**Who it is for**
- A hobby brand that sells through model shops and holds its own spares wants a radio-controlled electric motor glider. Its buyers already fly a trainer and now want to soar, film and land short.
- It has ailerons, flaps, elevator and rudder. We are a moulder of foam model aircraft.

**Size and flight**
- Span 1,400 mm; length at most 1,050 mm.
- At most 800 g ready to fly, without camera.
- Carries 100 g of camera gear in the nose, with no ballast at either load.
- Hand launched: stalls at 8 m/s or less with the camera, flaps up.
- 11.1 V, 200 W. Static thrust at least two thirds of the weight, camera included.
- Little propeller drag with the motor off.
- Ailerons and elevator move at least 15° each way, rudder 20° each way, flaps 25° down, all held at 20 m/s.

**Loads and surroundings**
- Pull-ups of 5 g with the camera.
- Belly landings on grass at 3 g. Sun and wet grass.
- The motor stops when the radio signal is lost.

**Must fit**
- Pack: 72 × 35 × 23 mm, 110 g, 1,300 mAh, XT60 plug.
- Receiver: six channels, 38 × 22 × 10 mm, 5 V. The radio turns a servo 40° each way.

**Owner's work**
- Wings on or off at the field within five minutes, with one hand tool.
- Motor, blades and all servos can be changed without cutting the airframe.

**Making it**
- 20,000 a year.
- Foam thinner than 3 mm does not fill our moulds.
- Tooling is limited to aluminium foam moulds and small injection moulds.

---

**What flight and grass ask for**

I size the loads at 840 g: about 740 g of aircraft and 100 g of camera. A 5 g pull-up then needs 0.84 × 9.81 × 5 = 41.2 N of lift, 20.6 N on each wing. A 3 g landing puts 25 N on the belly. With 24.7 dm² of wing and a lift coefficient of 1.1, the stall comes at √(2 × 8.24 / (1.225 × 0.247 × 1.1)) = 7 m/s.

Stations below are distances behind the nose. Heights are from the wing's underside.

**Keeping the propeller off the grass**

200 W at 11.1 V is 18 A, which suits a propeller of 152 mm diameter and 100 mm pitch. On the nose, about 59 mm below the wing, its tips would reach 42 mm below the keel and turn in front of the camera. So the motor sits on a pylon above the wing's trailing edge and pushes. The tips pass just over the boom and more than 80 mm above the keel.

The cost is a high thrust line, which pushes the nose down when the throttle opens. Tilting the shaft 5° lowers that line by 129 × tan 5° = 11 mm at the balance point, to 55 mm above the wing's underside. With the balance point taken as level with that underside, static thrust still asks for 6.5 × 55 / 540 = 0.66 N at the tailplane, or 15° of up elevator at 7 m/s. With the camera's 8° that exceeds the 20° throw. Launching at full throttle stays open: it must be recalculated at launch speed and thrust, or tilt or elevator must grow.

**A wing that carries bending in two tubes**

The panels are foam on a flat underside, with a root chord of 202 mm and a thickness of 24 mm. Two carbon tubes, 6 mm outside and 5 mm inside, run through both panels. They are 820 and 920 mm long.

At 5 g the root moment is about 20.6 N × 300 mm = 6,180 N mm. The two tubes have a section modulus of 22 mm³ together, so they see about 280 MPa. A single tube would see 560 MPa, and the wing could twist about it. Outboard of 460 mm the foam works alone.

Each root carries a moulded ASA anchor. Its eye lies under the other wing's boss, so each of two M3 bolts holds both wings. The bolts go up from the belly through moulded funnels, which guide them to a 3 mm plywood plate. One 2 mm hex key does the job.

**Tail servos forward, long rods aft**

Two servos in the tail would save the long rods. But 17.6 g moved back 625 mm shifts the balance 15 mm, and sliding the pack 24 mm recovers only 4 mm. The servos therefore stand under the canopy and drive 1.2 mm stainless wires.

A bare 700 mm wire would buckle under less than 1 N. Nylon sleeves hold the wires from station 232 to 820. At full up elevator about 79 mm is free, which buckles at π² × 190,000 × 0.102 / 79² = 31 N. A stalled servo pushes 0.15 N m / 9 mm = 16.7 N. The rudder's wire has a kink in its free end, which lowers its limit, so that link is to be tested against a stalled servo.

**Moving surfaces**

A moulded foam hinge web would have to be thinner than the 3 mm that fills. I use 18 bought pinned nylon hinges instead, with at least one near each horn.

- **Ailerons and flaps:** with a hinge coefficient of 0.35 at 20 m/s, an aileron needs 0.35 × 245 Pa × 0.272 m × (0.046 m)² = 0.05 N m. With a coefficient of 0.5 at 30°, a flap needs 0.07 N m. The linkage roughly halves this at the servo, to less than 0.04 N m.
- **Elevator and rudder:** the elevator has less area times chord than an aileron, and the rudder less still.
- **Servo:** every surface has its own 9 g servo, taken at 0.05 N m continuous and 0.15 N m at stall.

The bevels open 11° beyond the working throws, so full radio travel does not jam a surface.

**A propeller that folds**

A fixed propeller would windmill in the glide. Two blades of glass-filled nylon swing on 3 mm steel shoulder screws and fold back against the spinner. The controller brakes the motor so that they can close.

The 1,950 rpm/V motor gives 4.9 mN m per ampere, so 0.088 N m at 18 A. Its own two ball bearings carry the shaft.

Unloaded on a full pack it reaches 24,570 rpm, and each blade pulls 510 N. The screw is in double shear at 510 / (2 × 7.07) = 36 MPa. Beside the blade's eye the section is 6 × (8 − 3.1) = 29 mm², which gives 17 MPa. The neck is nearer 21 MPa by estimate. Moist glass-filled nylon breaks near 100 MPa, but the stress peak at the eye and fatigue call for an overspeed and endurance test. The yoke is gated at one end so that its fibres lie along this pull, and its pin holes are drilled so that no weld line lies behind them.

**What each process asks of the shape**

- **Foam:** 16 shapes in aluminium tools, from beads expanded to 34 g/l. Trailing edges are 3.2 mm so that they fill. Servo pockets open to one face and have 1° of draft.
- **Hard fittings:** ASA for those that are glued in place and for the wing servos' clamps and guards, nylon for horns, clevises and spinner, glass-filled nylon for motor mount, yoke and blades. All suit small injection moulds.
- **Flat parts:** wing plate and battery tray are laser-cut plywood.
- **Metal:** the propeller adapter is turned from aluminium hexagon bar. The rods are cut from wire and threaded, and all but the elevator's are bent.
- **Canopy glazing:** PET, injection moulded to a thickness of 1 mm, which cools fast enough to stay clear. Drawn from sheet it would be 0.5 mm thick and 11 g lighter, but the tool for that is neither a foam mould nor an injection mould.

**Power and wiring**

The pack feeds a 30 A controller through the XT60 plug. Its 5 V regulator supplies the receiver and six servos. Three motor wires climb inside the pylon. They part at bullets in the hatch and again ahead of the motor, with a loop of slack so that the motor can draw out.

Wing leads lie on edge in a groove 2.2 mm wide and end in plugs at the root. The flap servos lie mirrored, so their Y-lead has a reverser. Air enters under the nose and leaves through the bolt wells, past a 2 mm gap round each funnel that a 3 mm bolt cannot enter.

**Building and servicing**

Trays, plate, servos, controller and rods go into the open fuselage halves before these are glued. Nose cone, belly cover, skid and nacelle ring follow. The motor goes in from behind on three screws. Two screws from below hold tailplane and fin. Each wing is built aside and plugged in. The left one slides home, the tubes are pushed into it, the right one slides on over them, and two bolts hold both. The pack goes in through the canopy hatch, under a strap.

The tail servos unscrew through the hatch. The wing servos lie on their sides, where no driver reaches the screws of their ears. So a clamp crosses each from below, on two screws into blocks that are glued into the pocket at both ends of the case. Sticky tape takes up the play. Over the aileron servos, clamp and arm guard are one piece. With the clevis pin out and two screws undone, servo, arm and rod come out together. The cost is a clamp and screw heads that stand 3 mm proud of the wing.

**Check against the brief**

- **Span and length:** met, 1,400 and 925 mm.
- **Mass:** not shown yet. I estimate 695 g without wires and 740 g with them, but glue comes on top and only 60 g is left, so a finished model must be weighed. My budget was 642 g, so it is over that. All of this rests on the 34 g/l beads: the same 6.5 litres of foam at 150 g/l would weigh nearly 1 kg alone.
- **Balance without camera:** met by estimate, 64 to 67 mm behind the leading edge. The wing's mean quarter chord lies at 64 mm, so the tailplane keeps it stable.
- **Balance with camera:** open; to be tested, also with flaps down. 100 g just behind the pack moves the balance about 22 mm forward, to about 43 mm, and there it leaves the pack no room to slide back. Undoing that would take about 30 g at the tail, so the elevator must carry it. The tailplane, 540 mm behind the wing's lift, must push down by 8.24 × 22 / 540 = 0.34 N more. At 7 m/s its 4.4 dm² give about 30 Pa × 0.044 m² × 0.033 = 0.044 N per degree of elevator, with 0.033 estimated. That takes less than 8° of the 20°, but the stall's own up elevator and the throttle's share must still be added. The glider will be stiffer in pitch and need more up trim. A mount and a view out for the camera are not in the model yet and must be drawn.
- **Stall speed:** 7 m/s calculated; to be tested.
- **Power:** met, 11.1 V and 200 W.
- **Thrust:** 6.5 N estimated, 0.79 of the weight with camera; to be tested.
- **Propeller drag:** the blades fold; the glide is to be tested.
- **Throws:** met, ailerons and elevator 20° each way, rudder 25° each way, flaps 30° down. Holding them at 20 m/s is met by calculation.
- **5 g:** the tubes hold by calculation, with 280 MPa against at least 600 MPa for pultruded carbon; foam tips and glued anchors are to be load tested.
- **3 g landing, sun and wet grass:** to be tested.
- **Signal loss:** met by the receiver's failsafe, once set to low throttle, and the controller.
- **Pack and receiver:** met. The pack's 35 × 23 mm have a room of 38 × 26 mm, and the receiver on the right wall clears it by 2.5 mm.
- **Wings within five minutes:** one key and two bolts, but four plugs to feed in; to be timed.
- **Changing parts:** met for motor, blades and all six servos. Glue alone would make the four wing servos hard to replace, so screwed clamps hold them, for about 9 g in all.
- **Foam of 3 mm or more:** met at the trailing edges, with 3.2 mm, and in the strips below the tubes. Small ridges to cradle the tubes would be thinner and would not fill, so the strips are flat and reach up to them, less 0.1 mm of play: 8 − 3 − 0.1 = 4.9 mm thick.
- **20,000 a year:** the tools are of the kinds allowed. Whether they give 20,000 / 250 = 80 sets a working day is to be worked out from cavities and cycle times. Not costed.

design.py (build123d, millimetres) builds the pieces and their assembly, and ends with product, the parts list, where each made piece names the folder of its shop programs. Part 1 of 3:

FILE: design.py
"""Sky Surfer 1400: a pusher motor glider of moulded EPO foam with flaps, ailerons, elevator and rudder.

Pieces are drawn in the airframe's axes: x toward the left wing tip, y aft from the nose, z up from the wing's underside.
"""

import functools
import math
from types import SimpleNamespace

from build123d import *


# ---------------------------------------------------------------- fuselage
FOAM_DENSITY = 0.034  # g/cm3: every foam piece is moulded from EPO beads that are pre-expanded to this
DRAFT = 1  # degrees, on pockets and mouldings
SQUEEZE = 0.4  # by which screwed fittings draw into the foam before they meet
HULL = [  # y, top, belly, half width, fullness of the lower half
    (0.1, -57, -61, 2.8, 2.1), (4, -46, -71, 18, 2.2), (12, -37, -77, 28, 2.3), (28, -26, -81, 36, 2.5), (55, -11, -84, 42, 2.7),
    (105, 11, -86, 45, 2.8), (165, 28, -87, 46, 2.9), (235, 38, -86, 45, 3), (305, 40, -84, 42, 3), (375, 30, -81, 39, 3),
    (435, 7, -77, 36, 3), (500, -16, -74, 32, 3), (600, -22, -69, 27, 2.9), (720, -24, -63, 22, 2.8), (800, -24, -60, 20, 2.7), (886, -24, -59, 19, 2.6)]
CROWN = 2.4  # fullness of the upper half
PYLON = [  # y, top, nacelle radius, half widths of waist and foot
    (255, 32, 15, 19, 23), (300, 47, 19, 23, 28), (340, 67, 22, 22, 29), (380, 84, 24, 19, 27), (420, 90, 24, 15, 21), (450, 91, 23, 11, 14), (482, 92, 22, 4, 6)]
PYLON_FOOT = -28
BAY_WALL, BAY = 11, (45, 468)  # equipment bay
BOOM_WALL, BOOM_ROOM, BOOM_RIBS = 8, (480, 650), (535, 592)
BAY_SIDE, DECK, LEDGE = 27, -12, -20  # flat side walls, roof under the wing, roof behind the cockpit
COCKPIT_SIDE, BAY_STEP = 30, 220  # flat walls for receiver and controller, and the y where they end
SILL, COCKPIT, COCKPIT_RAKE = -13, (72, 216), 30
HATCH = [(88, 20), (130, COCKPIT_SIDE), (202, COCKPIT_SIDE)]  # y, half width
CANOPY_MAGNET, CANOPY_GAP, FINGER_NOTCH = 209, 0.3, (39, 192)
GLAZING, GLAZED, CANOPY_FLOOR, PILOT_AT = 1, (86, 212), 9, 178
NOSE_RIM, NOSE_RAKE, NOSE_WALL = (26, -56), 25, 1.2
INLET_D, INLET = 9, ((12, -81), (75, -70))
BELLY_COVER, BELLY_COVER_W, BELLY_WALL = (108, 270), 58, 1.1
KEEL = [(122, -84, 3), (138, -89, 5), (165, -92, 6.5), (195, -93, 6.5), (225, -92, 6.5), (248, -88, 5), (262, -83, 3)]  # y, depth, half width
BOLTS, BOLT_WELL = (290, 357), 21
FUNNEL = SimpleNamespace(depth=71, throat=54, d=11, mouth=22, wall=1, seat=6.5, bore=7.2, gap=2)  # lines a bolt well, measured down from the wing plate
PEGS = [(18, -56), (275, 31), (345, 42), (755, -46)]  # y, z
BOOM_END = ((884, -34), (865, -60))

# ---------------------------------------------------------------- wing
WING = [  # x, leading edge, trailing edge, thickness, rise of the underside
    (0, 243, 445, 24, 0), (100, 243, 445, 24, 0), (200, 245, 445, 23.5, 0), (300, 249, 445, 23, 0), (400, 256, 444, 21.5, 0), (500, 268, 443, 19, 0),
    (550, 280, 443, 17.5, 0), (600, 303, 444, 15, 3), (640, 333, 449, 12, 10), (670, 368, 459, 9, 19), (690, 410, 474, 6, 27), (700, 456, 482, 4.5, 32)]
AEROFOIL = [(0.9, 0.28), (0.75, 0.53), (0.6, 0.77), (0.45, 0.94), (0.3, 1), (0.17, 0.92), (0.08, 0.73), (0.03, 0.53), (0.007, 0.37),
            (0, 0.25), (0.007, 0.15), (0.03, 0.06), (0.07, 0.012), (0.11, 0)]  # shares of chord and thickness
EDGE = 3.2  # trailing edges as thin as foam fills
HINGE_Y, HINGE_Z, HINGE_SWEEP = 391.5, 3.8, 1
FLAP, AILERON, END_GAP = (45, 261), (263, 535), 1.5
FLAP_HINGES, AILERON_HINGES = (70, 153, 236), (301, 400, 498)  # the middle ones take the push of the horns
FLAP_HORN, AILERON_HORN = 135, 383
FLAP_SERVO, AILERON_SERVO, LEAD_GROOVE = -42, -48.5, -57.5  # from the hinge line
GROOVE_W, GROOVE_DEPTH = 2.2, 9.3
PLUG_WAY = (38, 10, 11)  # length, width, depth: at the root the groove lets a servo plug pass under the anchor
FLAP_THROW, AILERON_THROW, FLAP_DOWN = (0, 30), (-20, 20), 28
SPAR_D, SPAR_BORE, SPAR_Z = 6, 5, 8
FRONT_SPAR = SimpleNamespace(y=273.5, start=0.2, end=420, mark=215, length=820)
REAR_SPAR = SimpleNamespace(y=324, start=35, end=470, mark=235, length=920)
COVER_W, COVER_T = 12, 4.9  # up to the tubes, with 0.1 play
ROOT_NOTCH = (11, 398)  # x, y: the pylon's web and duct pass here
ANCHOR_X, ANCHOR_L, ANCHOR_T, TAB_W = (8, 34), 80, 2, 13
ANCHOR_NOTCH = (20, 42)  # from this x outward, and so wide, the anchor leaves the plugs' way open
FILL_MARK = (590, 395, 20)  # x, y, diameter
VENT_PIPS, PIP_D, PIP_H = [(637, 360), (654, 391), (632, 421), (669, 426), (647, 444)], 2.5, 0.5
GUARD = [(-80, 1.5, 3), (-77, 5.5, 4.7), (-70, 10.5, 6), (-58, 14.7, 6.7), (-44, 16.7, 6.7), (-30, 17.2, 6.7), (-15, 17.2, 6.7)]  # y from the hinge, height, half width
GUARD_WALL = 1.2

# ---------------------------------------------------------------- tail
TAIL_Z, TAIL_TOP = -29, -25  # chord plane of the tailplane, seat of the fin
TAIL = [  # as WING, with the rise of the chord plane
    (0, 824, 925, 10, 0), (100, 825, 924, 10, 0), (150, 828, 922, 9.5, 0), (180, 833, 920, 9, 0), (202, 841, 920, 8.5, 1),
    (222, 855, 923, 7, 3), (236, 874, 925, 5.5, 5), (245, 903, 921, 4.5, 6.5)]
ELEVATOR_Y, ELEVATOR_HALF, ELEVATOR_HORN = 887, 173, -24
ELEVATOR_HINGES, ELEVATOR_THROW = (-148, -46, 46, 148), (-20, 20)
TAIL_SPAR = SimpleNamespace(y=870, z=-33.4, length=334, w=1, h=4, end_mark=8)
FIN = [  # z, leading edge, trailing edge, thickness
    (TAIL_TOP, 772, 917, 11), (-8, 790, 918, 11), (15, 801, 919, 10.5), (50, 813, 921, 10), (90, 829, 923, 9), (118, 847, 924, 8), (133, 866, 924, 6.5), (140, 890, 918, 4.5)]
# Fin, tailplane and blades share a symmetric section; against it the cambered wing has 4 degrees of lift, and glides with the elevator neutral.
SYMMETRIC_FOIL = [(0.88, 0.58), (0.7, 0.88), (0.5, 0.99), (0.3, 1), (0.15, 0.88), (0.06, 0.64), (0.015, 0.34)]
RUDDER_Y, RUDDER_RAKE, RUDDER_HORN = 872, 8, 23
RUDDER_HINGES, RUDDER_THROW, RUDDER_FOOT = (17, 102), (-25, 25), ((868, -20), (925, -9))
SHOE, SHOE_NOSE, SHOE_W, SHOE_H, SHOE_WALL = (788, 860), 14, 10.6, 9, 1.3
TAIL_SCREWS, POST_D, POST_END = (794, 843), 6.5, -44
SKID, SKID_SEAT, SKID_TIP, SKID_W = (818, 863), -57, -76, 12
CUP_D, CUP_BORE, CUP_FLANGE, CUP_SEAT = 9, 6.2, 16, -58.5

# ---------------------------------------------------------------- servos and links
SERVO = SimpleNamespace(length=22.8, width=12.2, ears=32.3, ear_t=2.5, holes=27.8, up=6.8, down=15.9, axis=6.1,
                        collar=11.6, collar_h=4, gear=5.6, spline=4.8, teeth=21, spline_h=3, lead=-11.9)  # 9 g micro servo
SERVO_TORQUE, SERVO_SPEED = 0.15, 500  # N m at stall, degrees a second
CLAMP, CLAMP_SCREWS = (10, 35), (SERVO.length + SERVO.ears) / 2  # width and length of a wing servo's clamp, and the pitch of its screws
ARM_PLANE, ARM_T, ARM_TIP, ARM_HOLES = 14.25, 1.5, 2, (9, 11, 13)  # the rudder is linked at the second hole, all others at the first
# A radio turns a servo 40 degrees each way. That moves the ailerons 22 and 25, the flaps -5 to 35, the elevator 21 and 26 and the rudder 26 and 34 degrees.
OVERTRAVEL = 11  # degrees by which each bevel stands open beyond the throw, so that no servo stalls on it
TAIL_SERVO = (7, 175, -56)  # the output's axis and the ears' seat, left for the rudder and right for the elevator, under the canopy
WIRE, WIRE_BEND, Z_BEND, Z_TIP = 1.2, 1.2, 2.1, 4
WIRE_HOLE, PIN_HOLE, ROD_PITCH, ROD_THREAD = 1.4, 1.6, 0.25, 13
SLEEVE_D, SLEEVE_BORE, SLEEVE = 3, 1.6, (232, 820)
SLEEVE_POSTS, SLEEVE_POST, SLEEVE_BED = (240, 323, 400), (8, 10), (700, 814)  # foam that the sleeves are glued to, in the bay and on the boom
ELEVATOR_EXIT = 620  # y where the groove of its sleeve opens to the outside
RUDDER_CLIMB, RUDDER_CURVE, KINK = 12, 600, 25  # the rod's slope out of the boom, the radius that leads into it, and its last bend from the pin
RUDDER_BED = (11.5, 19, 718)  # inner and outer x of the fairing under its sleeve, and the y where the sleeve comes out
HORN_BASE, HORN_T, HORN_H, HORN_AFT, HORN_HOLE_Y = (14, 16), 1.5, 12.5, 12, -5
HORN_HOLES = (HORN_H, HORN_H - 3.5)
HORN_SCREWS, HORN_GRIP, BACK_T = [(4.3, -4), (-4.3, 4)], 4.5, 1.2
CLEVIS_L, CLEVIS_SLOT, CLEVIS_GAP, CLEVIS_D, CLEVIS_BARREL = 17, 9, 2, 4.6, 3.4
CLEVIS_NOSE, CLEVIS_SLIT_L = 5.5, 8  # the slit runs to both sides of the eye, so that two bars bend aside for the barb
CLEVIS_MOUTH = 1.6  # tapped right through
ROD_END = CLEVIS_SLOT  # a rod fills its clevis's thread, and screws 3 further in, into the fork, or 3 out
CLEVIS_PIN = SimpleNamespace(d=1.5, neck=1.2, neck_l=0.7, head=2.4, head_t=0.5, barb=1)
CLEVIS_EYES, CLEVIS_SLIT = (1.45, 1.2, 1.8), 0.7  # one jaw grips the pin under its head; the barb snaps through the other's slit eye
KEEPER_D, KEEPER_BORE, KEEPER_L = 5.6, 4.4, 3
LEAF_W, LEAF_L, LEAF_T, KNUCKLE, HINGE_GAP = 11, 10.5, 0.9, 2.4, 0.2

# ---------------------------------------------------------------- motor and propeller
MOTOR_AT, THRUST_TILT = (439, 66.5), 5
MOTOR = SimpleNamespace(d=27.7, h=26, base=25.6, base_t=3.5, stator=22, stack=12, shaft=3.175, shaft_end=39.5, flat=1.35, bearing=(7.94, 3.5))  # 2212 outrunner with its 41 long shaft
MOTOR_SCREWS = [(8, 0), (-8, 0), (0, 9.5), (0, -9.5)]  # M3 on the 16 x 19 cross of 22 mm outrunners
MOUNT_BORE, MOUNT_WALL, MOUNT_FLOOR, MOUNT_L, MOUNT_RIM, MOUNT_VENT, VENT_D = 30.5, 1.5, 3, 30, 45, 10.4, 8  # a vent passes a bullet beside two wires
CHAMBER_R, CHAMBER_L = 14.5, 74  # ahead of the mount, for the motor's bullets and the slack of their wires
RING_L, RING_SLEEVE, RING_BORE, RING_WALL, RING_SCREWS = 8, 10, 35.2, 1.3, (20, 3, 30)  # screws: radius, count, first angle
RING_Z = MOUNT_L - MOUNT_WALL - RING_L
RAM_D, RAM = 11, ((335, 70), (420, 65))  # cooling air for the motor
COLLAR_AF, COLLAR, SHAFT_BORE, SHAFT_BORE_END, SET_SCREW_Z = 12, (26.5, 37.5), 3.18, 40, 33  # the adapter's hexagon
SPIGOT_D, NOSE_D, SPIGOT_PLAY, SPIGOT_END, ADAPTER_EDGE = 7, 4.2, 0.08, 49, 0.4  # its seats for yoke and spinner
SPINNER_SCREW, SPINNER_WASHER = 2.5, (6, 2.7, 0.5)
YOKE_Z, YOKE_TOP, YOKE_PLATE, YOKE_W, YOKE_GAP, YOKE_HUB, YOKE_FORK = 36, 47, 2.3, 12, 6.3, 17, (7.5, 20.5)
PIVOT_R, PIVOT_Z, PIVOT_D, BLADE_ROOT, BLADE_ROOT_W, BLADE_NECK = 15, 42.5, 3, 4, 6, 9
BLADE = [  # from the pivot: x, chord, thickness, angle; 6 x 4 inches
    (2, 5.2, 4.4, 0), (6, 5.4, 4.2, 4), (13, 11, 3.1, 25), (20, 15.5, 2.3, 25), (35, 15.5, 1.8, 18), (50, 12, 1.4, 14), (58, 7.5, 1.25, 12.5), (61, 3.5, 1.1, 12)]
PIVOT_HOLE, BLADE_EYE = 3.05, 3.1
PROP_TURN, BLADE_FOLD = -12, 90
SPINNER_R, SPINNER_L, SPINNER_WALL = 12.1, 19, 1.3

# ---------------------------------------------------------------- equipment
PLATE, PLATE_W, PLATE_T, LEAD_HOLE = (262, 388), 52, 3, (30, 46)
TRAY, TRAY_Z, TRAY_T = [(26, 19), (55, 25), (85, 31), (154, 31)], -64, 2
SERVO_TRAY, SERVO_TRAY_W, SERVO_PILOT = (162, 199), 64, 1.5
SERVO_BOSS, SERVO_RIB = (4.4, 8), (52, 1.2, 6)  # diameter and depth; length, thickness and depth
LEAD_WAY = 1.3  # by which the tray's window is longer than a servo, whose lead passes it at the case's end
BATTERY, BATTERY_Y, STRAP_Y, STRAP_W = (35, 72, 23), 87, 91, 16  # the pack slides 24 each way under its strap
TRAY_HOLES = [(0, 44, 18), (0, 68, 18), (0, 115, 20), (0, 139, 18)]  # x, y, diameter: lightness and cooling air
STRAP_SLOT = (BATTERY[0] / 2 + 0.5, STRAP_W + 5, 3)  # x, length, width
ESC, ESC_AT = (8, 68, 25), (126, -43)
RECEIVER, RECEIVER_AT, CHANNELS = (22, 38, 10), (111, -45), 6
PLUG, PITCH, PLUG_IN = (7.8, 2.5, 14), 2.54, 7  # three-pin servo plug, and how deep it goes in
SOCKET, SOCKETS_AT = (10.2, 4.6, 14), (6, 307, (-15, -21))  # of the Y-leads, under the wing plate's hole: x, y, z for ailerons and flaps
SLACK_LOOP = (272, 246, -67)  # rear, front and bottom: it lets the sockets come out of the wing's slot
XT60, XT60_GRIP, XT60_AT = (16, 16, 8), 14, (131, -25)
BULLET_D, BULLET_L, BULLET_PITCH = 4.6, 18, 6
HATCH_BULLET, MOTOR_BULLET = (26.5, 180, -24), (-9.5, -45)  # the first behind the controller; height and station of those ahead of the motor
DUCT_W = 6
AERIAL_D, AERIAL_L, AERIALS = 1.8, 31, [(226, -55, 90), (268, -50, 0)]  # y, z, angle from upright: square to each other
CORE, PHASE_WIRE, SUPPLY_WIRE = 1.1, 2.9, 3.4  # 26, 16 and 14 AWG


# ================================================================ lofted shapes
def sin(degrees):
    return math.sin(math.radians(degrees))


def cos(degrees):
    return math.cos(math.radians(degrees))


def tan(degrees):
    return math.tan(math.radians(degrees))


def row_at(rows, t, along=lambda v: v):
    """The row at t, on smooth curves through the rows that never overshoot them."""
    knots = [along(r[0]) for r in rows]
    rates = [[(v - u) / (t1 - t0) for u, v in zip(a[1:], b[1:])] for a, b, t0, t1 in zip(rows, rows[1:], knots, knots[1:])]
    slopes = [rates[0], *([2 * p * q / (p + q) if p * q > 0 else 0 for p, q in zip(a, b)] for a, b in zip(rates, rates[1:])), rates[-1]]
    k = min(max(sum(along(t) > v for v in knots) - 1, 0), len(rows) - 2)
    h = knots[k + 1] - knots[k]
    f = (along(t) - knots[k]) / h
    return (t, *((1 + 2 * f) * (1 - f) ** 2 * a + f * (1 - f) ** 2 * h * p + f * f * (3 - 2 * f) * b + f * f * (f - 1) * h * q
                 for a, b, p, q in zip(rows[k][1:], rows[k + 1][1:], slopes[k], slopes[k + 1])))


def steps(first, last, count, crowd=1.0):
    """Stations from first to last, crowded toward the first by a power."""
    return [first + (last - first) * (k / (count - 1)) ** crowd for k in range(count)]


def curve(points, **more):
    return Edge.make_spline([Vector(p) for p in points], parameters=[float(k) for k in range(len(points) + bool(more))], **more)


def closed(edge, *corners):
    """An open curve, closed by straight lines through the corners."""
    points = [edge @ 1, *map(Vector, corners), edge @ 0]
    return Wire([edge, *(Edge.make_line(a, b) for a, b in zip(points, points[1:]))])


def oval(y, top, bottom, half, below, above):
    """A section across y; below and above: 2 is an ellipse, 4 nearly square."""
    points = []
    for angle in range(180, 540, 15):
        n = above if sin(angle) > 0 else below
        r = (abs(cos(angle)) ** n + abs(sin(angle)) ** n) ** (-1 / n)
        points.append((half * r * cos(angle), y, (top + bottom) / 2 + (top - bottom) / 2 * r * sin(angle)))
    return Wire([curve(points, periodic=True)])


def hull_row(y):
    return row_at(HULL, y, math.sqrt)


@functools.cache
def hull(wall=0.0, first=HULL[0][0], last=HULL[-1][0], count=44):
    """The pod and boom between two stations, made smaller all round by wall."""
    sections = []
    for y in steps(first, last, count, 2 if first < 1 else 1):
        _, top, belly, half, full = hull_row(y)
        ahead = hull_row(y + 0.01)
        lean = math.atan((ahead[1] - top - ahead[2] + belly + 2 * (ahead[3] - half)) / 0.04)
        inward = wall * math.cos(lean)
        sections.append(oval(y + wall * math.sin(lean), top - inward, belly + inward, half - inward, full, CROWN))
    return Solid.make_loft(sections)


def pylon():
    """The pylon, which flows up into the motor nacelle."""
    sections = []
    for y in steps(PYLON[0][0], PYLON[-1][0], 16):
        _, top, radius, waist, foot = row_at(PYLON, y)
        neck = top - radius * (1 + sin(50))
        half = [(foot, PYLON_FOOT), *((waist + (foot - waist) * share, PYLON_FOOT + (neck - PYLON_FOOT) * rise) for share, rise in ((0.6, 0.3), (0.15, 0.6), (0, 0.85))),
                (((radius * cos(50)) ** 4 + (0.9 * waist) ** 4) ** 0.25, neck), *((radius * cos(a), top - radius * (1 - sin(a))) for a in (0, 30, 60))]
        sections.append(closed(curve([*((x, y, z) for x, z in half), (0, y, top), *((-x, y, z) for x, z in half[::-1])])))
    return Solid.make_loft(sections)


def aerofoil(x, lead, trail, thick, z):
    """A flat-bottomed section with a blunt trailing edge."""
    points = [(x, trail, z + EDGE), *((x, lead + (trail - lead) * c, z + max(thick * t, EDGE * (1.1 if c > 0.5 else 0))) for c, t in AEROFOIL)]
    return closed(curve(points), (x, trail, z))


def span_stations(rows, count):
    return steps(rows[-1][0], rows[0][0], count, 1.9)[::-1]


@functools.cache
def wing_skin():
    return Solid.make_loft([aerofoil(*row_at(WING, x)) for x in span_stations(WING, 30)])


def tail_rows():
    half = [row_at(TAIL, x) for x in span_stations(TAIL, 14)]
    return [(*row[:4], TAIL_Z + row[4]) for row in [*((-r[0], *r[1:]) for r in half[:0:-1]), *half]]


def tail_section(x, lead, trail, thick, z):
    return closed(curve([(x, u, z + v) for u, v in symmetric_foil(lead, trail, thick, EDGE)]))


@functools.cache
def tail_skin():
    return Solid.make_loft([tail_section(*row) for row in tail_rows()])


def symmetric_foil(lead, trail, thick, edge):
    """Points (along the chord, across it) round a symmetric section."""
    side = [(trail, edge / 2), *((lead + (trail - lead) * c, max(thick * t, 1.1 * edge * (c > 0.5)) / 2) for c, t in SYMMETRIC_FOIL)]
    return [*side, (lead, 0), *((u, -v) for u, v in side[::-1])]


@functools.cache
def fin_skin():
    rows = [row_at(FIN, z) for z in steps(FIN[-1][0], FIN[0][0], 20, 1.5)[::-1]]
    return Solid.make_loft([closed(curve([(v, u, z) for u, v in symmetric_foil(lead, trail, thick, EDGE)])) for z, lead, trail, thick in rows])


def blade_rows():
    return [row_at(BLADE, x) for x in steps(BLADE[0][0], BLADE[-1][0], 21)]


def across(y, z, angle=0):
    """A plane through (y, z) that holds the x axis and faces aft, leaning back by angle."""
    return Plane((0, y, z), x_dir=(1, 0, 0), z_dir=(0, cos(angle), sin(angle)))


def span_box(x, y, z):
    """A box between two values on each axis."""
    return Solid.make_box(x[1] - x[0], y[1] - y[0], z[1] - z[0], Plane((x[0], y[0], z[0])))


def outline(stations):
    """A plan that is symmetric about the centre line, from (y, half width)."""
    return [*((w, y) for y, w in stations), *((-w, y) for y, w in stations[::-1])]


# ================================================================ linkages
def hinge_line(side):
    return Pos(0, HINGE_Y, HINGE_Z) * Rot(0, 0, side * HINGE_SWEEP)


def horn_pin(seat, angle):
    """In a surface's frame: x along the hinge, y aft, the horn toward -z on a seat so far from the axis. Angles are toward the horn."""
    return Vector(0, HORN_AFT + HORN_HOLE_Y, -seat - HORN_H).rotate(Axis.X, -angle)


def wing_linkage(name, side, station, servo_y, throw, drawn, hinges):
    """A four-bar from the arm of a servo that lies flat in the wing, its output toward the tip, to the horn."""
    frame, servo, hole = hinge_line(side) * Pos(side * station, 0, 0), Vector(-side * Z_BEND, servo_y, SERVO.width / 2 - HINGE_Z), ARM_HOLES[0]

    def arm_pin(angle):
        return Vector(0, servo.Y + hole * sin(angle), servo.Z - hole * cos(angle))

    length = (horn_pin(HINGE_Z, sum(throw) / 2) - arm_pin(0)).length

    def arm_angle(angle):
        to = horn_pin(HINGE_Z, angle) - Vector(0, servo.Y, servo.Z)
        return math.degrees(math.atan2(to.Y, -to.Z) - math.acos((hole ** 2 + to.length ** 2 - length ** 2) / (2 * hole * to.length)))

    def rod_angle(angle):
        run = horn_pin(HINGE_Z, angle) - arm_pin(arm_angle(angle))
        return math.degrees(math.atan2(run.Z, run.Y))

    output = Plane((0, 0, 0), x_dir=(0, -1, 0), z_dir=(side, 0, 0)).location * Pos(0, 0, -ARM_PLANE)
    surface = frame * Rot(-drawn, 0, 0)
    return SimpleNamespace(
        name=name, side=side, frame=frame, seat=HINGE_Z, servo=servo, hole=hole, throw=throw, drawn=drawn, hinges=[side * (x - station) for x in hinges],
        surface=surface, horn=surface * Pos(0, HORN_AFT, -HINGE_Z), case=frame * Pos(servo) * output, output=frame * Rot(0, 90, 0),
        arm=frame * Pos(servo) * Rot(arm_angle(drawn) + 180 * (side < 0), 0, 0) * output,
        rod=frame * Pos(servo.X, 0, 0) * Pos(arm_pin(arm_angle(drawn))) * Rot(rod_angle(drawn), 0, 0),
        corners=[Vector(p) for p in ((-Z_BEND, -Z_TIP), (-Z_BEND, 0), (Z_BEND, 0), (Z_BEND, length - ROD_END))], radii=[WIRE_BEND] * 2,
        clevis=frame * Pos(horn_pin(HINGE_Z, drawn)) * Rot(rod_angle(drawn), 0, 0),
        arm_turn=lambda angle: arm_angle(angle) - arm_angle(drawn),
        rod_turn=lambda angle: rod_angle(angle) - rod_angle(drawn) - arm_angle(angle) + arm_angle(drawn))


def tail_linkage(name, side, frame, hole, throw, hinges, climb=0):
    """A long rod, with a clevis at each end, from the arm of an upright servo to the horn. climb: the slope at which it rises out of the boom, if it isn't straight."""
    seat, hub = HORN_GRIP / 2, Vector(side * TAIL_SERVO[0], TAIL_SERVO[1], TAIL_SERVO[2] + ARM_PLANE)

    def pin(angle):
        return (frame * Pos(horn_pin(seat, angle))).position

    def arm_pin(angle):
        return hub + Vector(cos(angle), sin(angle)) * (side * hole)

    def arm_turn(angle):
        to = pin(angle) - hub
        reach = (hole ** 2 + to.length ** 2 - (pin(0) - arm_pin(0)).length ** 2) / (2 * hole * math.hypot(to.X, to.Y))
        return side * math.degrees(math.asin(reach)) - math.degrees(math.atan2(to.X, to.Y))

    def bearing(angle):
        run = pin(angle) - arm_pin(arm_turn(angle))
        return math.degrees(math.atan2(-run.X, run.Y))

    line = [arm_pin(0), pin(0)]
    if climb:
        kink = (frame * Pos(horn_pin(seat, 0)) * Pos(0, -KINK, 0)).position
        line[1:1] = [Vector(kink.X, kink.Y - (kink.Z - hub.Z) / tan(climb), hub.Z), kink]
    first, last = (line[1] - line[0]).normalized(), (line[-1] - line[-2]).normalized()
    rod = Plane(line[0], x_dir=first.cross(Vector(0, 0, 1)), z_dir=Vector(0, 0, 1) - first * first.Z).location
    square = Plane(frame).x_dir.cross(last)
    case = Pos(hub.X, hub.Y, TAIL_SERVO[2]) * Rot(0, 0, -90)
    return SimpleNamespace(
        name=name, side=side, frame=frame, seat=seat, hole=hole, throw=throw, drawn=0, hinges=hinges,
        surface=frame, horn=frame * Pos(0, HORN_AFT, -seat), case=case, output=case, arm=case * Rot(0, 0, 180 * (side < 0)), rod=rod,
        corners=[(rod.inverse() * Pos(p)).position for p in (line[0] + first * ROD_END, *line[1:-1], line[-1] - last * ROD_END)], radii=[RUDDER_CURVE, 4 * WIRE] * bool(climb),
        clevis=Plane(line[-1], x_dir=last.cross(square), z_dir=square).location * Rot(0, 180 * bool(climb), 0),
        arm_turn=arm_turn, rod_turn=lambda angle: bearing(angle) - bearing(0) - arm_turn(angle))


ELEVATOR_LINE = Pos(0, ELEVATOR_Y, TAIL_Z)
RUDDER_FRAME = Plane((0, RUDDER_Y, TAIL_TOP), x_dir=(0, sin(RUDDER_RAKE), cos(RUDDER_RAKE)), z_dir=(-1, 0, 0)).location * Pos(RUDDER_HORN, 0, 0)
CONTROLS = [
    *(wing_linkage(f"{hand} aileron", side, AILERON_HORN, AILERON_SERVO, AILERON_THROW, 0, AILERON_HINGES) for hand, side in (("left", 1), ("right", -1))),
    *(wing_linkage(f"{hand} flap", side, FLAP_HORN, FLAP_SERVO, FLAP_THROW, FLAP_DOWN, FLAP_HINGES) for hand, side in (("left", 1), ("right", -1))),
    tail_linkage("elevator", -1, ELEVATOR_LINE * Pos(ELEVATOR_HORN, 0, 0), ARM_HOLES[0], ELEVATOR_THROW, [x - ELEVATOR_HORN for x in ELEVATOR_HINGES]),
    tail_linkage("rudder", 1, RUDDER_FRAME, ARM_HOLES[1], RUDDER_THROW, RUDDER_HINGES, RUDDER_CLIMB)]
LEFT_AILERON, RIGHT_AILERON, LEFT_FLAP, RIGHT_FLAP, ELEVATOR, RUDDER = CONTROLS
TAIL_CONTROLS = (ELEVATOR, RUDDER)
MOTOR_FRAME = across(*MOTOR_AT, THRUST_TILT).location
PROP_FRAME = MOTOR_FRAME * Rot(0, 0, PROP_TURN)


def bends(corners, radii):
    """For each corner of a bent wire: its angle, and how far ahead of the corner the bend starts."""
    angles = [(b - a).get_angle(c - b) for a, b, c in zip(corners, corners[1:], corners[2:])]
    return [(angle, radius * tan(angle / 2)) for angle, radius in zip(angles, radii)]


def bent_line(corners, radii):
    """The centre line of a wire, with an arc at each corner."""
    edges, start = [], corners[0]
    for a, b, c, (_, setback) in zip(corners, corners[1:], corners[2:], bends(corners, radii)):
        entry, leave = b + (a - b).normalized() * setback, b + (c - b).normalized() * setback
        edges += [Edge.make_line(start, entry), Edge.make_tangent_arc(entry, b - a, leave)]
        start = leave
    return Wire([*edges, Edge.make_line(start, corners[-1])])


def rod_run(control, y):
    """Where a tail rod passes the station y."""
    line = bent_line(control.corners, control.radii).moved(control.rod)
    return Vector(line.intersect(Plane.XZ.offset(-y)).vertices()[0])


def sleeve_corners(control):
    """A sleeve follows its rod, short of the last bend."""
    start, end = ((control.rod.inverse() * Pos(rod_run(control, y))).position for y in SLEEVE)
    return [start, *control.corners[1:-2], end]


# ================================================================ fuselage
@functools.cache
def cockpit(gap=0.0):
    """The canopy's place: its front hooks under the nose deck, and it lifts off up and aft."""
    front, rear, rise = COCKPIT[0] + gap, COCKPIT[1] - gap, 70
    with BuildPart() as place:
        with BuildSketch(Plane.YZ):
            Polygon((front, SILL), (rear, SILL), (rear + rise * tan(COCKPIT_RAKE), SILL + rise), (front + rise * tan(COCKPIT_RAKE), SILL + rise), align=None)
        extrude(amount=60, both=True)
    return place.part


@functools.cache
def fuselage_shell():
    """The skin on the +x side, with all that the outer half of the mould forms alike on both sides."""
    with BuildPart() as nose:
        add(hull(NOSE_WALL + 0.1, last=80, count=16))
        split(bisect_by=across(NOSE_RIM[0] + 3, NOSE_RIM[1], -NOSE_RAKE), keep=Keep.BOTTOM)
    with BuildPart() as tower:
        add(pylon())
        split(bisect_by=Plane(MOTOR_FRAME).offset(MOUNT_L - MOUNT_WALL), keep=Keep.BOTTOM)
        add(span_box((-40, 40), (-40, MOUNT_RIM / 2 + 0.2), (RING_Z, 60)).moved(MOTOR_FRAME), mode=Mode.SUBTRACT)  # the nacelle ends in a hard ring
    with BuildPart() as shell:
        add(hull())
        split(bisect_by=across(*NOSE_RIM, -NOSE_RAKE))
        add([nose.part, tower.part])
        split(bisect_by=Plane.YZ)
        add(cockpit(), mode=Mode.SUBTRACT)
        _, lead, trail, thick, _ = WING[0]
        opening = Solid.extrude(Face(aerofoil(-1, lead - 0.8, trail + 2, thick + 0.5, -0.1)), (60, 0, 0))  # the wings slide in here
        add(opening - span_box((-2, ROOT_NOTCH[0]), (ROOT_NOTCH[1], 460), (-5, 30)), mode=Mode.SUBTRACT)
        (y0, z0), (y1, z1) = BOOM_END
        with BuildSketch(Plane.YZ):  # seats of fin and tailplane, slanted end
            Polygon((FIN[0][1] - 1, 0), (FIN[0][1] - 0.3, TAIL_TOP), (TAIL[0][1] - 0.2, TAIL_TOP), (TAIL[0][1] - 0.2, TAIL_Z), (y0, TAIL_Z), (y0, z0),
                    (2 * y1 - y0, 2 * z1 - z0), (900, 2 * z1 - z0), (900, 0), align=None)
        extrude(amount=40, both=True, mode=Mode.SUBTRACT)
        _, lead, trail, thick, _ = TAIL[0]
        add(Solid.extrude(Face(tail_section(-1, lead - 0.4, trail, thick + 0.1, TAIL_Z)), (40, 0, 0)), mode=Mode.SUBTRACT)  # saddle of the tailplane
        with BuildSketch(Plane.YZ.offset(FINGER_NOTCH[0])):  # to lift the canopy
            with Locations((FINGER_NOTCH[1], SILL)):
                Rectangle(14, 10)
        extrude(amount=12, taper=-10, mode=Mode.SUBTRACT)
    return shell.part


def sleeve_groove(control, stations, inner, over=0):
    """The groove for a tail rod's sleeve, drawn on the +x side: open to the joint face, or to the outside. over: how much is cleared above it."""
    r, sections = SLEEVE_D / 2 + 0.05, []
    for y in stations:
        x, _, z = rod_run(control, y)
        x0, x1 = (-1, abs(x) + r) if inner else (abs(x) - r, 45)
        sections.append(Wire.make_polygon([(x0, y, z - r), (x1, y, z - r), (x1, y, z + r + over), (x0, y, z + r + over)]))
    return Solid.make_loft(sections, ruled=True)


@functools.cache
def fuselage_skin(side):
    """All that the outer half of the mould forms, with the bed that carries a sleeve's end."""
    front, rear = (rod_run(RUDDER if side > 0 else ELEVATOR, y) for y in SLEEVE_BED)
    with BuildPart() as skin:
        add(fuselage_shell())
        if side > 0:
            with BuildSketch(Plane.YZ):
                foot = TAIL_SERVO[2] + ARM_PLANE
                Polygon((front.Y, foot), (SLEEVE[1], foot), (rear.Y, rear.Z), (front.Y, front.Z), align=None)
            extrude(amount=RUDDER_BED[1])
        else:
            add(span_box((0, -rear.X - 1), SLEEVE_BED, (rear.Z - SLEEVE_D / 2 + 0.3, rear.Z + SLEEVE_D / 2)))
            add(sleeve_groove(ELEVATOR, (ELEVATOR_EXIT, SLEEVE[1]), False), mode=Mode.SUBTRACT)
    return skin.part


def servo_pocket(play=0.25):
    """The outline of a servo that lies on its side, with room for its clamp's blocks and the well for its arm: x along its output, from the ears, and y aft from its axis."""
    s, aft = SERVO, SERVO.length - SERVO.axis
    with BuildSketch() as pocket:
        for x0, x1, y0, y1 in ((-s.down, s.up, -s.axis, aft), (-CLAMP[0], s.ear_t, (aft - s.axis - s.ears) / 2, (aft - s.axis + s.ears) / 2),
                               (s.up, s.up + s.collar_h, -s.axis, s.collar / 2 + s.gear * 0.7), (s.up + s.collar_h, ARM_PLANE + 3.5, -10, 10)):
            with Locations(((x0 + x1) / 2, (y0 + y1) / 2)):
                Rectangle(x1 - x0 + 2 * play, y1 - y0 + 2 * play)
    return pocket.sketch


@functools.cache
def fuselage_rooms(side):
    """All that the inner half of the mould forms, drawn on the +x side. side: 1 for the left half, -1 for the right."""
    control = RUDDER if side > 0 else ELEVATOR
    with BuildPart() as rooms:
        add(hull(BAY_WALL, *BAY, 18))
        add(span_box((-60, 60), (HATCH[-1][0], PLATE[0]), (LEDGE, 60)), mode=Mode.SUBTRACT)
        add(span_box((-60, 60), (PLATE[0], BAY[1] + 9), (DECK, 60)), mode=Mode.SUBTRACT)
        add(span_box((COCKPIT_SIDE, 60), (0, BAY_STEP), (-90, 60)), mode=Mode.SUBTRACT)
        add(span_box((BAY_SIDE, 60), (BAY_STEP, BAY[1] + 9), (-90, 60)), mode=Mode.SUBTRACT)
        add(span_box((-60, 60), (0, HATCH[-1][0]), (SILL - 8, 60)), mode=Mode.SUBTRACT)
        for x, y, z in (rod_run(control, y) for y in SLEEVE_POSTS):
            with Locations((abs(x) - SLEEVE_D / 2, y, z)):
                Box(BAY_SIDE, *SLEEVE_POST, align=(Align.MIN, Align.CENTER, Align.CENTER), mode=Mode.SUBTRACT)
        with BuildPart() as boom:
            add(hull(BOOM_WALL, *BOOM_ROOM, 8))
            add(span_box((17, 40), (BOOM_ROOM[0] - 9, BOOM_ROOM[1] + 9), (-90, 0)), mode=Mode.SUBTRACT)
            add([span_box((-40, 40), (y - 3, y + 3), (-90, 0)) for y in BOOM_RIBS], mode=Mode.SUBTRACT)
            add(span_box((-40, 40), (BOOM_RIBS[-1], BOOM_ROOM[1] + 9), (-40, 0)), mode=Mode.SUBTRACT)
        with BuildSketch(Plane.XY.offset(-45)):  # hatch
            Polygon(*outline(HATCH), align=None)
        extrude(amount=SILL + 47)
        add(span_box((-1, BATTERY[0] / 2 + 1.5), (TRAY[0][0], HATCH[0][0] + 5), (TRAY_Z - 1, TRAY_Z + BATTERY[2] + 3)))
        with BuildSketch(Plane.XY.offset(TRAY_Z - TRAY_T - 0.05)):  # slot for the battery tray
            Polygon(*outline(TRAY), align=None)
            offset(amount=0.1, kind=Kind.INTERSECTION)
        extrude(amount=TRAY_T + 0.1)
        add(span_box((-1, SERVO_TRAY_W / 2 + 0.1), (SERVO_TRAY[0] - 0.1, SERVO_TRAY[1] + 0.1), (TAIL_SERVO[2] - TRAY_T - 0.05, TAIL_SERVO[2] + 0.05)))  # and for the servo tray
        add(span_box((-1, PLATE_W / 2 + 0.1), (PLATE[0] - 0.1, PLATE[1] + 0.1), (-PLATE_T, 1)))  # seat of the wing plate
        add(span_box((-1, PLATE_W / 2 - 8), (PLATE[0] + 10, PLATE[1] - 10), (DECK - 20, -1)))
        with Locations(*[(0, y, -80) for y in BOLTS]):  # bolt wells, which also let the cooling air out
            Cylinder(BOLT_WELL / 2, 30)
        with Locations(*[(0, y, -PLATE_T - FUNNEL.depth - FUNNEL.gap) for y in BOLTS]):  # the air passes round each funnel's mouth, by a gap too narrow for a bolt
            Cylinder(FUNNEL.mouth / 2 + FUNNEL.wall + FUNNEL.gap, 10, align=(Align.CENTER, Align.CENTER, Align.MIN))
        for d, ends in ((INLET_D, INLET), (RAM_D, RAM)):
            start, end = (Vector(0, *p) for p in ends)
            add(Solid.make_cylinder(d / 2, (end - start).length, Plane(start, x_dir=(-1, 0, 0), z_dir=end - start)))
        with Locations((0, CANOPY_MAGNET, SILL)):
            Cylinder(3.05, 6)
        with BuildSketch(Plane(MOTOR_FRAME * Rot(0, 0, 180) * Rot(90, 0, 0))):  # air chamber, room for the motor mount, seat of the nacelle ring
            cup, seat, step = RING_BORE / 2 - 0.1, RING_BORE / 2 + RING_WALL + 0.1, RING_Z - RING_SLEEVE - 0.2
            Polygon((0, -CHAMBER_L), (9, -CHAMBER_L), (CHAMBER_R, 8 - CHAMBER_L), (CHAMBER_R, -MOUNT_FLOOR - 1),
                    (cup, -MOUNT_FLOOR - 1), (cup, step), (seat, step), (seat + 0.2, RING_Z + 1), (0, RING_Z + 1), align=None)
        revolve(axis=Axis(MOTOR_FRAME.position, Plane(MOTOR_FRAME).z_dir))
        with BuildSketch(Plane.YZ.offset(-1)):  # duct for motor wires and cooling air
            Polygon((ROOT_NOTCH[1] + 4, DECK - 18), (ROOT_NOTCH[1] + 24, DECK - 18), (ROOT_NOTCH[1] + 24, 20), (MOTOR_AT[0] - 10, MOTOR_AT[1] - 18),
                    (MOTOR_AT[0] - 10, MOTOR_AT[1]), (MOTOR_AT[0] - 28, MOTOR_AT[1]), (ROOT_NOTCH[1] + 4, 30), align=None)
        extrude(amount=DUCT_W + 1, taper=DRAFT)
        with Locations(*[(0, y, -45) for y in TAIL_SCREWS]):  # the fin's posts, and the cups that meet them
            Cylinder(POST_D / 2 + 0.1, 50)
        with Locations(*[(0, y, POST_END - 10) for y in TAIL_SCREWS]):
            Cylinder(CUP_D / 2 + 0.2, 20)
        with Locations((0, TAIL_SCREWS[0], CUP_SEAT - 3)):
            Cylinder(CUP_FLANGE / 2 + 0.1, 6)
        add(span_box((-1, SKID_W / 2 + 0.1), (SKID[0] - 0.1, SKID[1] + 10), (SKID_SEAT - 8, SKID_SEAT)))
        if side > 0:  # the rudder's sleeve is laid in from the joint face, all the way to its fairing
            add(sleeve_groove(RUDDER, (SLEEVE[0], *steps(BOOM_RIBS[-1], RUDDER_BED[2], 7)), True))
            add(sleeve_groove(RUDDER, (RUDDER_BED[2], SLEEVE[1]), True, 6))
            add(span_box((-1, RUDDER_BED[0]), (RUDDER_BED[2], SLEEVE[1] + 1), (TAIL_TOP, 0)))
        else:
            add(sleeve_groove(ELEVATOR, (SLEEVE[0], ELEVATOR_EXIT + 4), True))
            for y, z in PEGS:
                add(Solid.make_cone(4.2, 3.5, 6.3, Plane((-1, y, z), z_dir=(1, 0, 0))))
    return rooms.part


def fuselage_pegs():
    return [Solid.make_cone(4.1, 3.4, 6, Plane((1, y, z), z_dir=(-1, 0, 0))) for y, z in PEGS]


def fuselage_half(side):
    with BuildPart() as half:
        add(fuselage_skin(side))
        add(fuselage_rooms(side), mode=Mode.SUBTRACT)
        if side > 0:
            add(fuselage_pegs())
    return half.part


def mirrored(part):
    with BuildPart() as other:
        add(part)
        mirror(about=Plane.YZ, mode=Mode.REPLACE)
    return other.part


def make_left_fuselage_half():
    return fuselage_half(1)


def make_right_fuselage_half():
    return mirrored(fuselage_half(-1))


def make_nose_cone():
    with BuildPart() as cone:
        add(hull(0, last=80, count=16))
        add(hull(NOSE_WALL, last=90, count=16), mode=Mode.SUBTRACT)
        split(bisect_by=across(*NOSE_RIM, -NOSE_RAKE), keep=Keep.BOTTOM)
    return cone.part


def keel(wall=0.0):
    rows = [row_at(KEEL, y) for y in steps(KEEL[0][0], KEEL[-1][0], 14)]
    return Solid.make_loft([oval(y, z + 26 - wall, z + wall, half - wall, 2, 2) for y, z, half in rows])


def belly(proud):
    """The belly with its keel, so far outside the foam."""
    return hull(-proud, BELLY_COVER[0] - 30, BELLY_COVER[1] + 30, 10) + keel(BELLY_WALL + 0.1 - proud)


def belly_cover_blank():
    with BuildPart() as blank:
        with BuildSketch(Plane.XY.offset(-70)):
            with Locations((0, sum(BELLY_COVER) / 2)):
                SlotOverall(BELLY_COVER[1] - BELLY_COVER[0], BELLY_COVER_W, rotation=90)
        extrude(amount=-30)
        add(belly(BELLY_WALL + 0.1), mode=Mode.INTERSECT)
    return blank.part


def make_belly_cover():
    with BuildPart() as cover:
        add(belly_cover_blank())
        add(belly(0.1), mode=Mode.SUBTRACT)
    return cover.part


def canopy_skin(wall):
    return hull(wall, COCKPIT[0] - 15, COCKPIT[1] + 50, 12)


def make_canopy_glazing():
    with BuildPart() as glazing:
        add(span_box((-60, 60), GLAZED, (SILL, 60)))
        add(canopy_skin(0), mode=Mode.INTERSECT)
        add(canopy_skin(GLAZING), mode=Mode.SUBTRACT)
    return glazing.part


def make_canopy_base():
    with BuildPart() as base:
        add(cockpit(CANOPY_GAP))
        add(canopy_skin(0), mode=Mode.INTERSECT)
        add(span_box((-60, 60), (GLAZED[0] - 0.2, GLAZED[1] + 0.2), (SILL - 1, 60)) - canopy_skin(GLAZING + 0.08), mode=Mode.SUBTRACT)  # rebate for the glazing
        with BuildSketch(Plane.YZ):  # the cockpit between coaming and head rest
            floor = SILL + CANOPY_FLOOR
            Polygon((112, 50), (118, floor), (PILOT_AT + 17, floor), (PILOT_AT + 21, 50), align=None)
        extrude(amount=60, both=True, mode=Mode.SUBTRACT)
        with BuildSketch(Plane.XY.offset(SILL)):  # plug that locates it in the hatch
            Polygon(*outline([(HATCH[0][0] + 0.5, HATCH[0][1] - 0.5), (HATCH[1][0], HATCH[1][1] - 0.5), (HATCH[2][0] - 4, HATCH[2][1] - 0.7)]), align=None)
        extrude(amount=-4, taper=10)
        with Locations((0, CANOPY_MAGNET, SILL)):
            Cylinder(3.05, 6, mode=Mode.SUBTRACT)
        with Locations((0, PILOT_AT, floor)):
            Cylinder(3.05, 8, mode=Mode.SUBTRACT)
    return base.part


def make_pilot():
    with BuildPart() as pilot:
        for z, half_w, half_d in ((0, 15, 8), (4, 14.5, 7.5), (8, 12, 6.3), (10.5, 6.5, 4.5), (12, 3.5, 3.5)):  # shoulders
            with BuildSketch(Plane.XY.offset(z)):
                Ellipse(half_w + 0.1, half_d)
        loft()
        with Locations(Location((0, 0, 17.5), (0, 0, 45))):  # helmet
            Sphere(7)
        with Locations((0, -3.2, 18)):  # visor
            add(Solid.make_sphere(4.6).transform_geometry(Matrix([[1.2, 0, 0, 0], [0, 1, 0, 0], [0, 0, 0.8, 0]])))
        Cylinder(3, 3.5, align=(Align.CENTER, Align.CENTER, Align.MAX))
    return pilot.part


def make_wing_plate():
    with BuildPart() as plate:
        with BuildSketch():
            with Locations((0, sum(PLATE) / 2)):
                RectangleRounded(PLATE_W, PLATE[1] - PLATE[0], 4)
            with Locations(*[(0, y) for y in BOLTS]):
                Circle(3.2, mode=Mode.SUBTRACT)
            with Locations((0, sum(BOLTS) / 2)):
                RectangleRounded(*LEAD_HOLE, 5, mode=Mode.SUBTRACT)
        extrude(amount=PLATE_T)
    return plate.part


def make_battery_tray():
    with BuildPart() as tray:
        with BuildSketch():
            Polygon(*outline(TRAY), align=None)
            for x, y, d in TRAY_HOLES:
                with Locations((x, y)):
                    Circle(d / 2, mode=Mode.SUBTRACT)
            with Locations((STRAP_SLOT[0], STRAP_Y), (-STRAP_SLOT[0], STRAP_Y)):
                SlotOverall(*STRAP_SLOT[1:], rotation=90, mode=Mode.SUBTRACT)
        extrude(amount=TRAY_T)
    return tray.part


def ear_holes(control):
    """The places of a servo's two screws, on the underside of its ears."""
    return [control.case * Pos(SERVO.axis - SERVO.length / 2 + end * SERVO.holes / 2, 0, 0) for end in (1, -1)]


def make_servo_tray():
    """Both tail servos drop in from the hatch, side by side. z = 0 is the seat of their ears."""
    x, y, _ = TAIL_SERVO
    middle, screws = y - SERVO.axis + SERVO.length / 2, [(hole.position.X, hole.position.Y) for c in TAIL_CONTROLS for hole in ear_holes(c)]
    with BuildPart() as tray:
        with BuildSketch():
            with Locations((0, sum(SERVO_TRAY) / 2)):
                RectangleRounded(SERVO_TRAY_W, SERVO_TRAY[1] - SERVO_TRAY[0], 2)
        extrude(amount=-TRAY_T)
        with BuildSketch(Plane.XY.offset(-TRAY_T)):
            with Locations((0, middle)), GridLocations(0, SERVO.holes, 1, 2):
                Rectangle(*SERVO_RIB[:2])
        extrude(amount=TRAY_T - SERVO_RIB[2], taper=DRAFT)
        with Locations(*screws):
            Cone(SERVO_BOSS[0] / 2 - 0.15, SERVO_BOSS[0] / 2, SERVO_BOSS[1], align=(Align.CENTER, Align.CENTER, Align.MAX))
            Cone(SERVO_PILOT / 2 - 0.05, SERVO_PILOT / 2 + 0.1, SERVO_BOSS[1], align=(Align.CENTER, Align.CENTER, Align.MAX), mode=Mode.SUBTRACT)
        with BuildSketch():  # the window also takes a flat off each boss
            with Locations((0, middle)):
                RectangleRounded(2 * x + SERVO.width + 0.4, SERVO.length + LEAD_WAY, 0.6)
        extrude(amount=-SERVO_BOSS[1], taper=-DRAFT / 2, mode=Mode.SUBTRACT)
    return tray.part


def make_bolt_block():
    """Glued under the wing plate. Its funnel reaches to the belly, and leads a bolt that is dropped in to its countersink."""
    f, mouth = FUNNEL, FUNNEL.mouth / 2
    throat = f.d / 2 + f.throat * tan(DRAFT)
    with BuildPart() as block:
        with BuildSketch(Plane.XZ):
            Polygon((1.7, 2.5 - f.seat), (1.82, 2.5), (2.9, 2.5), (3, 0), (f.d / 2, 0), (throat, -f.throat), (mouth + f.wall, -f.depth), (mouth, -f.depth), (throat - f.wall, -f.throat),
                    (f.d / 2 + 18 * tan(DRAFT) - f.wall, -18), (f.bore / 2 + 0.1, -11), (f.bore / 2, -f.seat - 0.25), (1.7, f.bore / 2 - f.seat - 1.95), align=None)
        revolve(axis=Axis.Z)
    return block.part


# ================================================================ wing and control surfaces
def hinge_slits(frame, places, way):
    """For each hinge the slit of one leaf, forward (-1) or aft (1) of the axis."""
    y = sorted((-way * 1, way * (LEAF_L + 0.3)))
    return [span_box((x - LEAF_W / 2 - 0.2, x + LEAF_W / 2 + 0.2), y, (-LEAF_T / 2 - 0.05, LEAF_T / 2 + 0.05)).moved(frame) for x in places]


def knuckle_notches(frame, places):
    r = KNUCKLE / 2 + 0.2
    return [span_box((x - LEAF_W / 2 - 0.2, x + LEAF_W / 2 + 0.2), (-r, r), (-20, 20)).moved(frame) for x in places]


def control_surface(skin, control, ends, hand=1):
    """The part of a skin behind a hinge line, bevelled for its throw, with hinge slits and seats for horn and back plate."""
    up, down = (abs(angle) + OVERTRAVEL for angle in control.throw)
    land, far, seat = 0.4, 16, control.seat
    with BuildPart() as surface:
        with BuildSketch(Plane(control.frame * Plane.YZ.offset(ends[0]).location)):
            Polygon((HINGE_GAP, land), (HINGE_GAP + far * tan(up), land + far), (90, land + far), (90, -land - far),
                    (HINGE_GAP + far * tan(down), -land - far), (HINGE_GAP, -land), align=None)
        extrude(amount=ends[1] - ends[0], dir=Plane(control.frame).x_dir)
        add(skin, mode=Mode.INTERSECT)
        add([*hinge_slits(control.frame, control.hinges, 1), *knuckle_notches(control.frame, control.hinges)], mode=Mode.SUBTRACT)
        for z, amount in [(HORN_GRIP - seat + SQUEEZE, 12)] + [(-seat, -12)] * (control in TAIL_CONTROLS):
            with BuildSketch(Plane(control.frame * Pos(0, HORN_AFT + HORN_BASE[1] / 2 + 0.3, z))):  # open toward the hinge
                RectangleRounded(HORN_BASE[0] + 0.6, HORN_BASE[1] + HORN_AFT, 2.3, align=(Align.CENTER, Align.MAX))
            extrude(amount=amount, taper=-DRAFT, mode=Mode.SUBTRACT)
        with Locations(*[control.frame * Pos(hand * x, HORN_AFT + y, 0) for x, y in HORN_SCREWS]):
            Cylinder(2.15, 30, mode=Mode.SUBTRACT)
    return surface.part

def wing_pockets():
    """All that is sunk into the underside of the left panel."""
    with BuildPart() as pockets:
        for control in (LEFT_FLAP, LEFT_AILERON):
            with BuildSketch(Plane(control.frame * Pos(control.servo.X - ARM_PLANE, control.servo.Y, -HINGE_Z - 0.5))):
                add(servo_pocket(0.3))
                reach = control.servo.Y - LEAD_GROOVE
                with Locations((SERVO.lead - 0.9, -reach / 2)):
                    Rectangle(6.8, reach + GROOVE_W)
            extrude(amount=SERVO.width + 0.5, taper=DRAFT)
        end = AILERON_HORN - Z_BEND - ARM_PLANE + SERVO.lead
        add(span_box((-5, end), (LEAD_GROOVE - GROOVE_W / 2, LEAD_GROOVE + GROOVE_W / 2), (-HINGE_Z - 0.5, GROOVE_DEPTH - HINGE_Z)).moved(hinge_line(1)))
        length, width, depth = PLUG_WAY
        add(span_box((-5, length), (LEAD_GROOVE - GROOVE_W / 2, LEAD_GROOVE - GROOVE_W / 2 + width), (-HINGE_Z - 0.5, depth - HINGE_Z)).moved(hinge_line(1)))
        for spar in (FRONT_SPAR, REAR_SPAR):
            with BuildSketch(Plane.YZ.offset(-2)):
                with Locations((spar.y, SPAR_Z)):
                    Circle(SPAR_D / 2 + 0.1)
                    Rectangle(SPAR_D + 0.2, SPAR_Z + 0.5, align=(Align.CENTER, Align.MAX))
            extrude(amount=spar.length / 2 + 2.1)
            add(span_box((spar.start - 3, spar.end + 1.5), (spar.y - COVER_W / 2 - 0.1, spar.y + COVER_W / 2 + 0.1), (-0.5, COVER_T)))
        middle = sum(BOLTS) / 2
        add(span_box((ANCHOR_X[0] - 0.2, ANCHOR_X[1] + 0.2), (middle - ANCHOR_L / 2 - 0.2, middle + ANCHOR_L / 2 + 0.2), (-0.5, ANCHOR_T)))
        for y in BOLTS:
            add(span_box((-2, 15), (y - TAB_W / 2 - 0.2, y + TAB_W / 2 + 0.2), (-0.5, 2 * ANCHOR_T + 0.2)))
            add(span_box((-2, 5), (y - 4.6, y + 4.6), (-0.5, 9)))
    return pockets.part


def underside(x, y):
    """The plane that touches the wing's underside there, facing out."""
    slope = (row_at(WING, x + 1)[4] - row_at(WING, x - 1)[4]) / 2
    return Plane((x, y, row_at(WING, x)[4]), z_dir=(slope, 0, -1))


@functools.cache
def wing_blank():
    """The left panel before its pockets: cut back for flap, aileron and pylon."""
    x, y, d = FILL_MARK
    with BuildPart() as panel:
        add(wing_skin())
        add(span_box((FLAP[0] - END_GAP, AILERON[1] + END_GAP), (-HINGE_GAP, 90), (-20, 30)).moved(hinge_line(1)), mode=Mode.SUBTRACT)
        add(knuckle_notches(hinge_line(1), FLAP_HINGES + AILERON_HINGES), mode=Mode.SUBTRACT)
        add(span_box((-1, ROOT_NOTCH[0] + 0.2), (ROOT_NOTCH[1] - 0.3, 460), (-5, 30)), mode=Mode.SUBTRACT)
        with BuildSketch(underside(x, y).offset(-0.7)):  # mark of the mould's fill gun
            Circle(d / 2)
            Circle(d / 2 - 1.5, mode=Mode.SUBTRACT)
        extrude(amount=3, mode=Mode.SUBTRACT)
        with BuildSketch(*[underside(*pip).offset(PIP_H) for pip in VENT_PIPS]):  # left by its steam vents
            Circle(PIP_D / 2)
        extrude(amount=3 * PIP_H, dir=(0, 0, 1))
    return panel.part


@functools.cache
def make_left_wing():
    with BuildPart() as wing:
        add(wing_blank())
        add(wing_pockets(), mode=Mode.SUBTRACT)
        add(hinge_slits(hinge_line(1), FLAP_HINGES + AILERON_HINGES, -1), mode=Mode.SUBTRACT)
    return wing.part


def make_right_wing():
    return mirrored(make_left_wing())


def make_left_flap(hand=1):
    return control_surface(wing_skin(), LEFT_FLAP, [x - FLAP_HORN for x in FLAP], hand)


def make_right_flap():
    return mirrored(make_left_flap(-1))


def make_left_aileron(hand=1):
    return control_surface(wing_skin(), LEFT_AILERON, [x - AILERON_HORN for x in AILERON], hand)


def make_right_aileron():
    return mirrored(make_left_aileron(-1))


def spar_cover(spar):
    """A flat foam strip that closes a spar's channel and reaches up to the tube."""
    with BuildPart() as cover:
        with BuildSketch(Plane.YZ.offset(spar.start)):
            Trapezoid(COVER_W, COVER_T, 90 - DRAFT, align=(Align.CENTER, Align.MIN))
        extrude(amount=spar.end - spar.start)
        with Locations((spar.mark, 0, 0)):
            Box(1.5, COVER_W + 1, 2, mode=Mode.SUBTRACT)
    return cover.part


def make_front_spar_cover():
    return spar_cover(FRONT_SPAR)


def make_rear_spar_cover():
    return spar_cover(REAR_SPAR)


def make_wing_anchor():
    """Glued into a wing root. Its eye lies under the other wing's boss, so each bolt holds both wings."""
    pitch = (BOLTS[1] - BOLTS[0]) / 2
    with BuildPart() as anchor:
        with BuildSketch():
            with Locations((sum(ANCHOR_X) / 2, 0)):
                Rectangle(ANCHOR_X[1] - ANCHOR_X[0], ANCHOR_L)
            with Locations((ANCHOR_NOTCH[0], 0)):
                RectangleRounded(ANCHOR_X[1], ANCHOR_NOTCH[1], 2, align=(Align.MIN, Align.CENTER), mode=Mode.SUBTRACT)
            with Locations((ANCHOR_X[0], -pitch)):
                SlotCenterToCenter(2 * ANCHOR_X[0], TAB_W)
            with Locations((0, -pitch)):
                Circle(1.85, mode=Mode.SUBTRACT)
        extrude(amount=ANCHOR_T)
        with BuildSketch(Plane.XY.offset(ANCHOR_T)):
            with Locations((0, pitch)):
                Circle(TAB_W / 2)
                Rectangle(14, TAB_W, align=(Align.MIN, Align.CENTER))
        extrude(amount=ANCHOR_T)
        with BuildSketch(Plane.XZ):  # lead-in for the other wing's eye
            Polygon((-TAB_W / 2, ANCHOR_T), (2 - TAB_W / 2, ANCHOR_T), (-TAB_W / 2, ANCHOR_T + 0.8), align=None)
        extrude(amount=-ANCHOR_L, mode=Mode.SUBTRACT)
        with Locations((0, pitch, ANCHOR_T)):
            Cone(4.2, 4, 5, align=(Align.CENTER, Align.CENTER, Align.MIN))
            Cylinder(2, 12, mode=Mode.SUBTRACT)  # for an M3 heat-set insert
    return anchor.part


def guard_body(wall=0.0, past=0.0):
    sections = []
    for y in steps(GUARD[0][0], GUARD[-1][0] + past, 14, 1.6):
        _, high, half = row_at(GUARD, y)
        lean = math.atan((row_at(GUARD, y + 0.01)[1] - high) / 0.01)
        inward = wall * math.cos(lean)
        sections.append(oval(y + wall * math.sin(lean), high + 8 - inward, inward - high, half - wall, 3, 3))
    return Solid.make_loft(sections)


def clamp_place(control):
    """The middle of a wing servo's clamp, on the wing's underside."""
    return control.frame * Pos(control.servo.X - control.side * (ARM_PLANE + CLAMP[0] / 2), control.servo.Y + SERVO.length / 2 - SERVO.axis, -HINGE_Z)


def clamp_holes(control):
    return [clamp_place(control) * Pos(0, end * CLAMP_SCREWS / 2, 0) for end in (1, -1)]


def make_servo_clamp():
    """Holds a flap servo in its pocket; z = 0 lies on the wing."""
    with BuildPart() as clamp:
        with BuildSketch():
            RectangleRounded(*CLAMP, 2)
            with GridLocations(0, CLAMP_SCREWS, 1, 2):
                Circle(1.1, mode=Mode.SUBTRACT)
        extrude(amount=-GUARD_WALL)
    return clamp.part


def make_clamp_block():
    """Glued into a wing servo's pocket, at either end of the case, to take a clamp's screw."""
    with BuildPart() as block:
        with BuildSketch():
            Rectangle(CLAMP[0] - 0.4, (SERVO.ears - SERVO.length) / 2 - 0.2)
        extrude(amount=SERVO.width, taper=DRAFT)
        Cylinder(0.8, 14, mode=Mode.SUBTRACT)
    return block.part


def make_left_servo_guard():
    """A hood over the aileron servo's arm, open at the back, with the servo's clamp; z = 0 lies on the wing."""
    middle = ((LEFT_AILERON.frame * Pos(-1, 0, -HINGE_Z)).inverse() * clamp_place(LEFT_AILERON)).position
    x, y = middle.X, middle.Y
    with BuildPart() as guard:
        add(guard_body())
        split(bisect_by=Plane.XY, keep=Keep.BOTTOM)
        with BuildSketch():  # flange, which reaches over the servo
            with Locations((0, GUARD[-1][0])):
                Rectangle(2 * GUARD[-1][2] + 3, GUARD[-1][0] - GUARD[0][0] + 2, align=(Align.CENTER, Align.MAX))
            fillet(vertices().group_by(Axis.Y)[0], GUARD[-1][2])
            with Locations((x - CLAMP[0] / 2, y)):
                Rectangle(CLAMP[0] / 2 - x, CLAMP[1], align=(Align.MIN, Align.CENTER))
            with Locations((x, y)), GridLocations(0, CLAMP_SCREWS, 1, 2):
                Circle(1.1, mode=Mode.SUBTRACT)
        extrude(amount=-GUARD_WALL)
        add(guard_body(GUARD_WALL, 2), mode=Mode.SUBTRACT)
    return guard.part


def make_right_servo_guard():
    return mirrored(make_left_servo_guard())
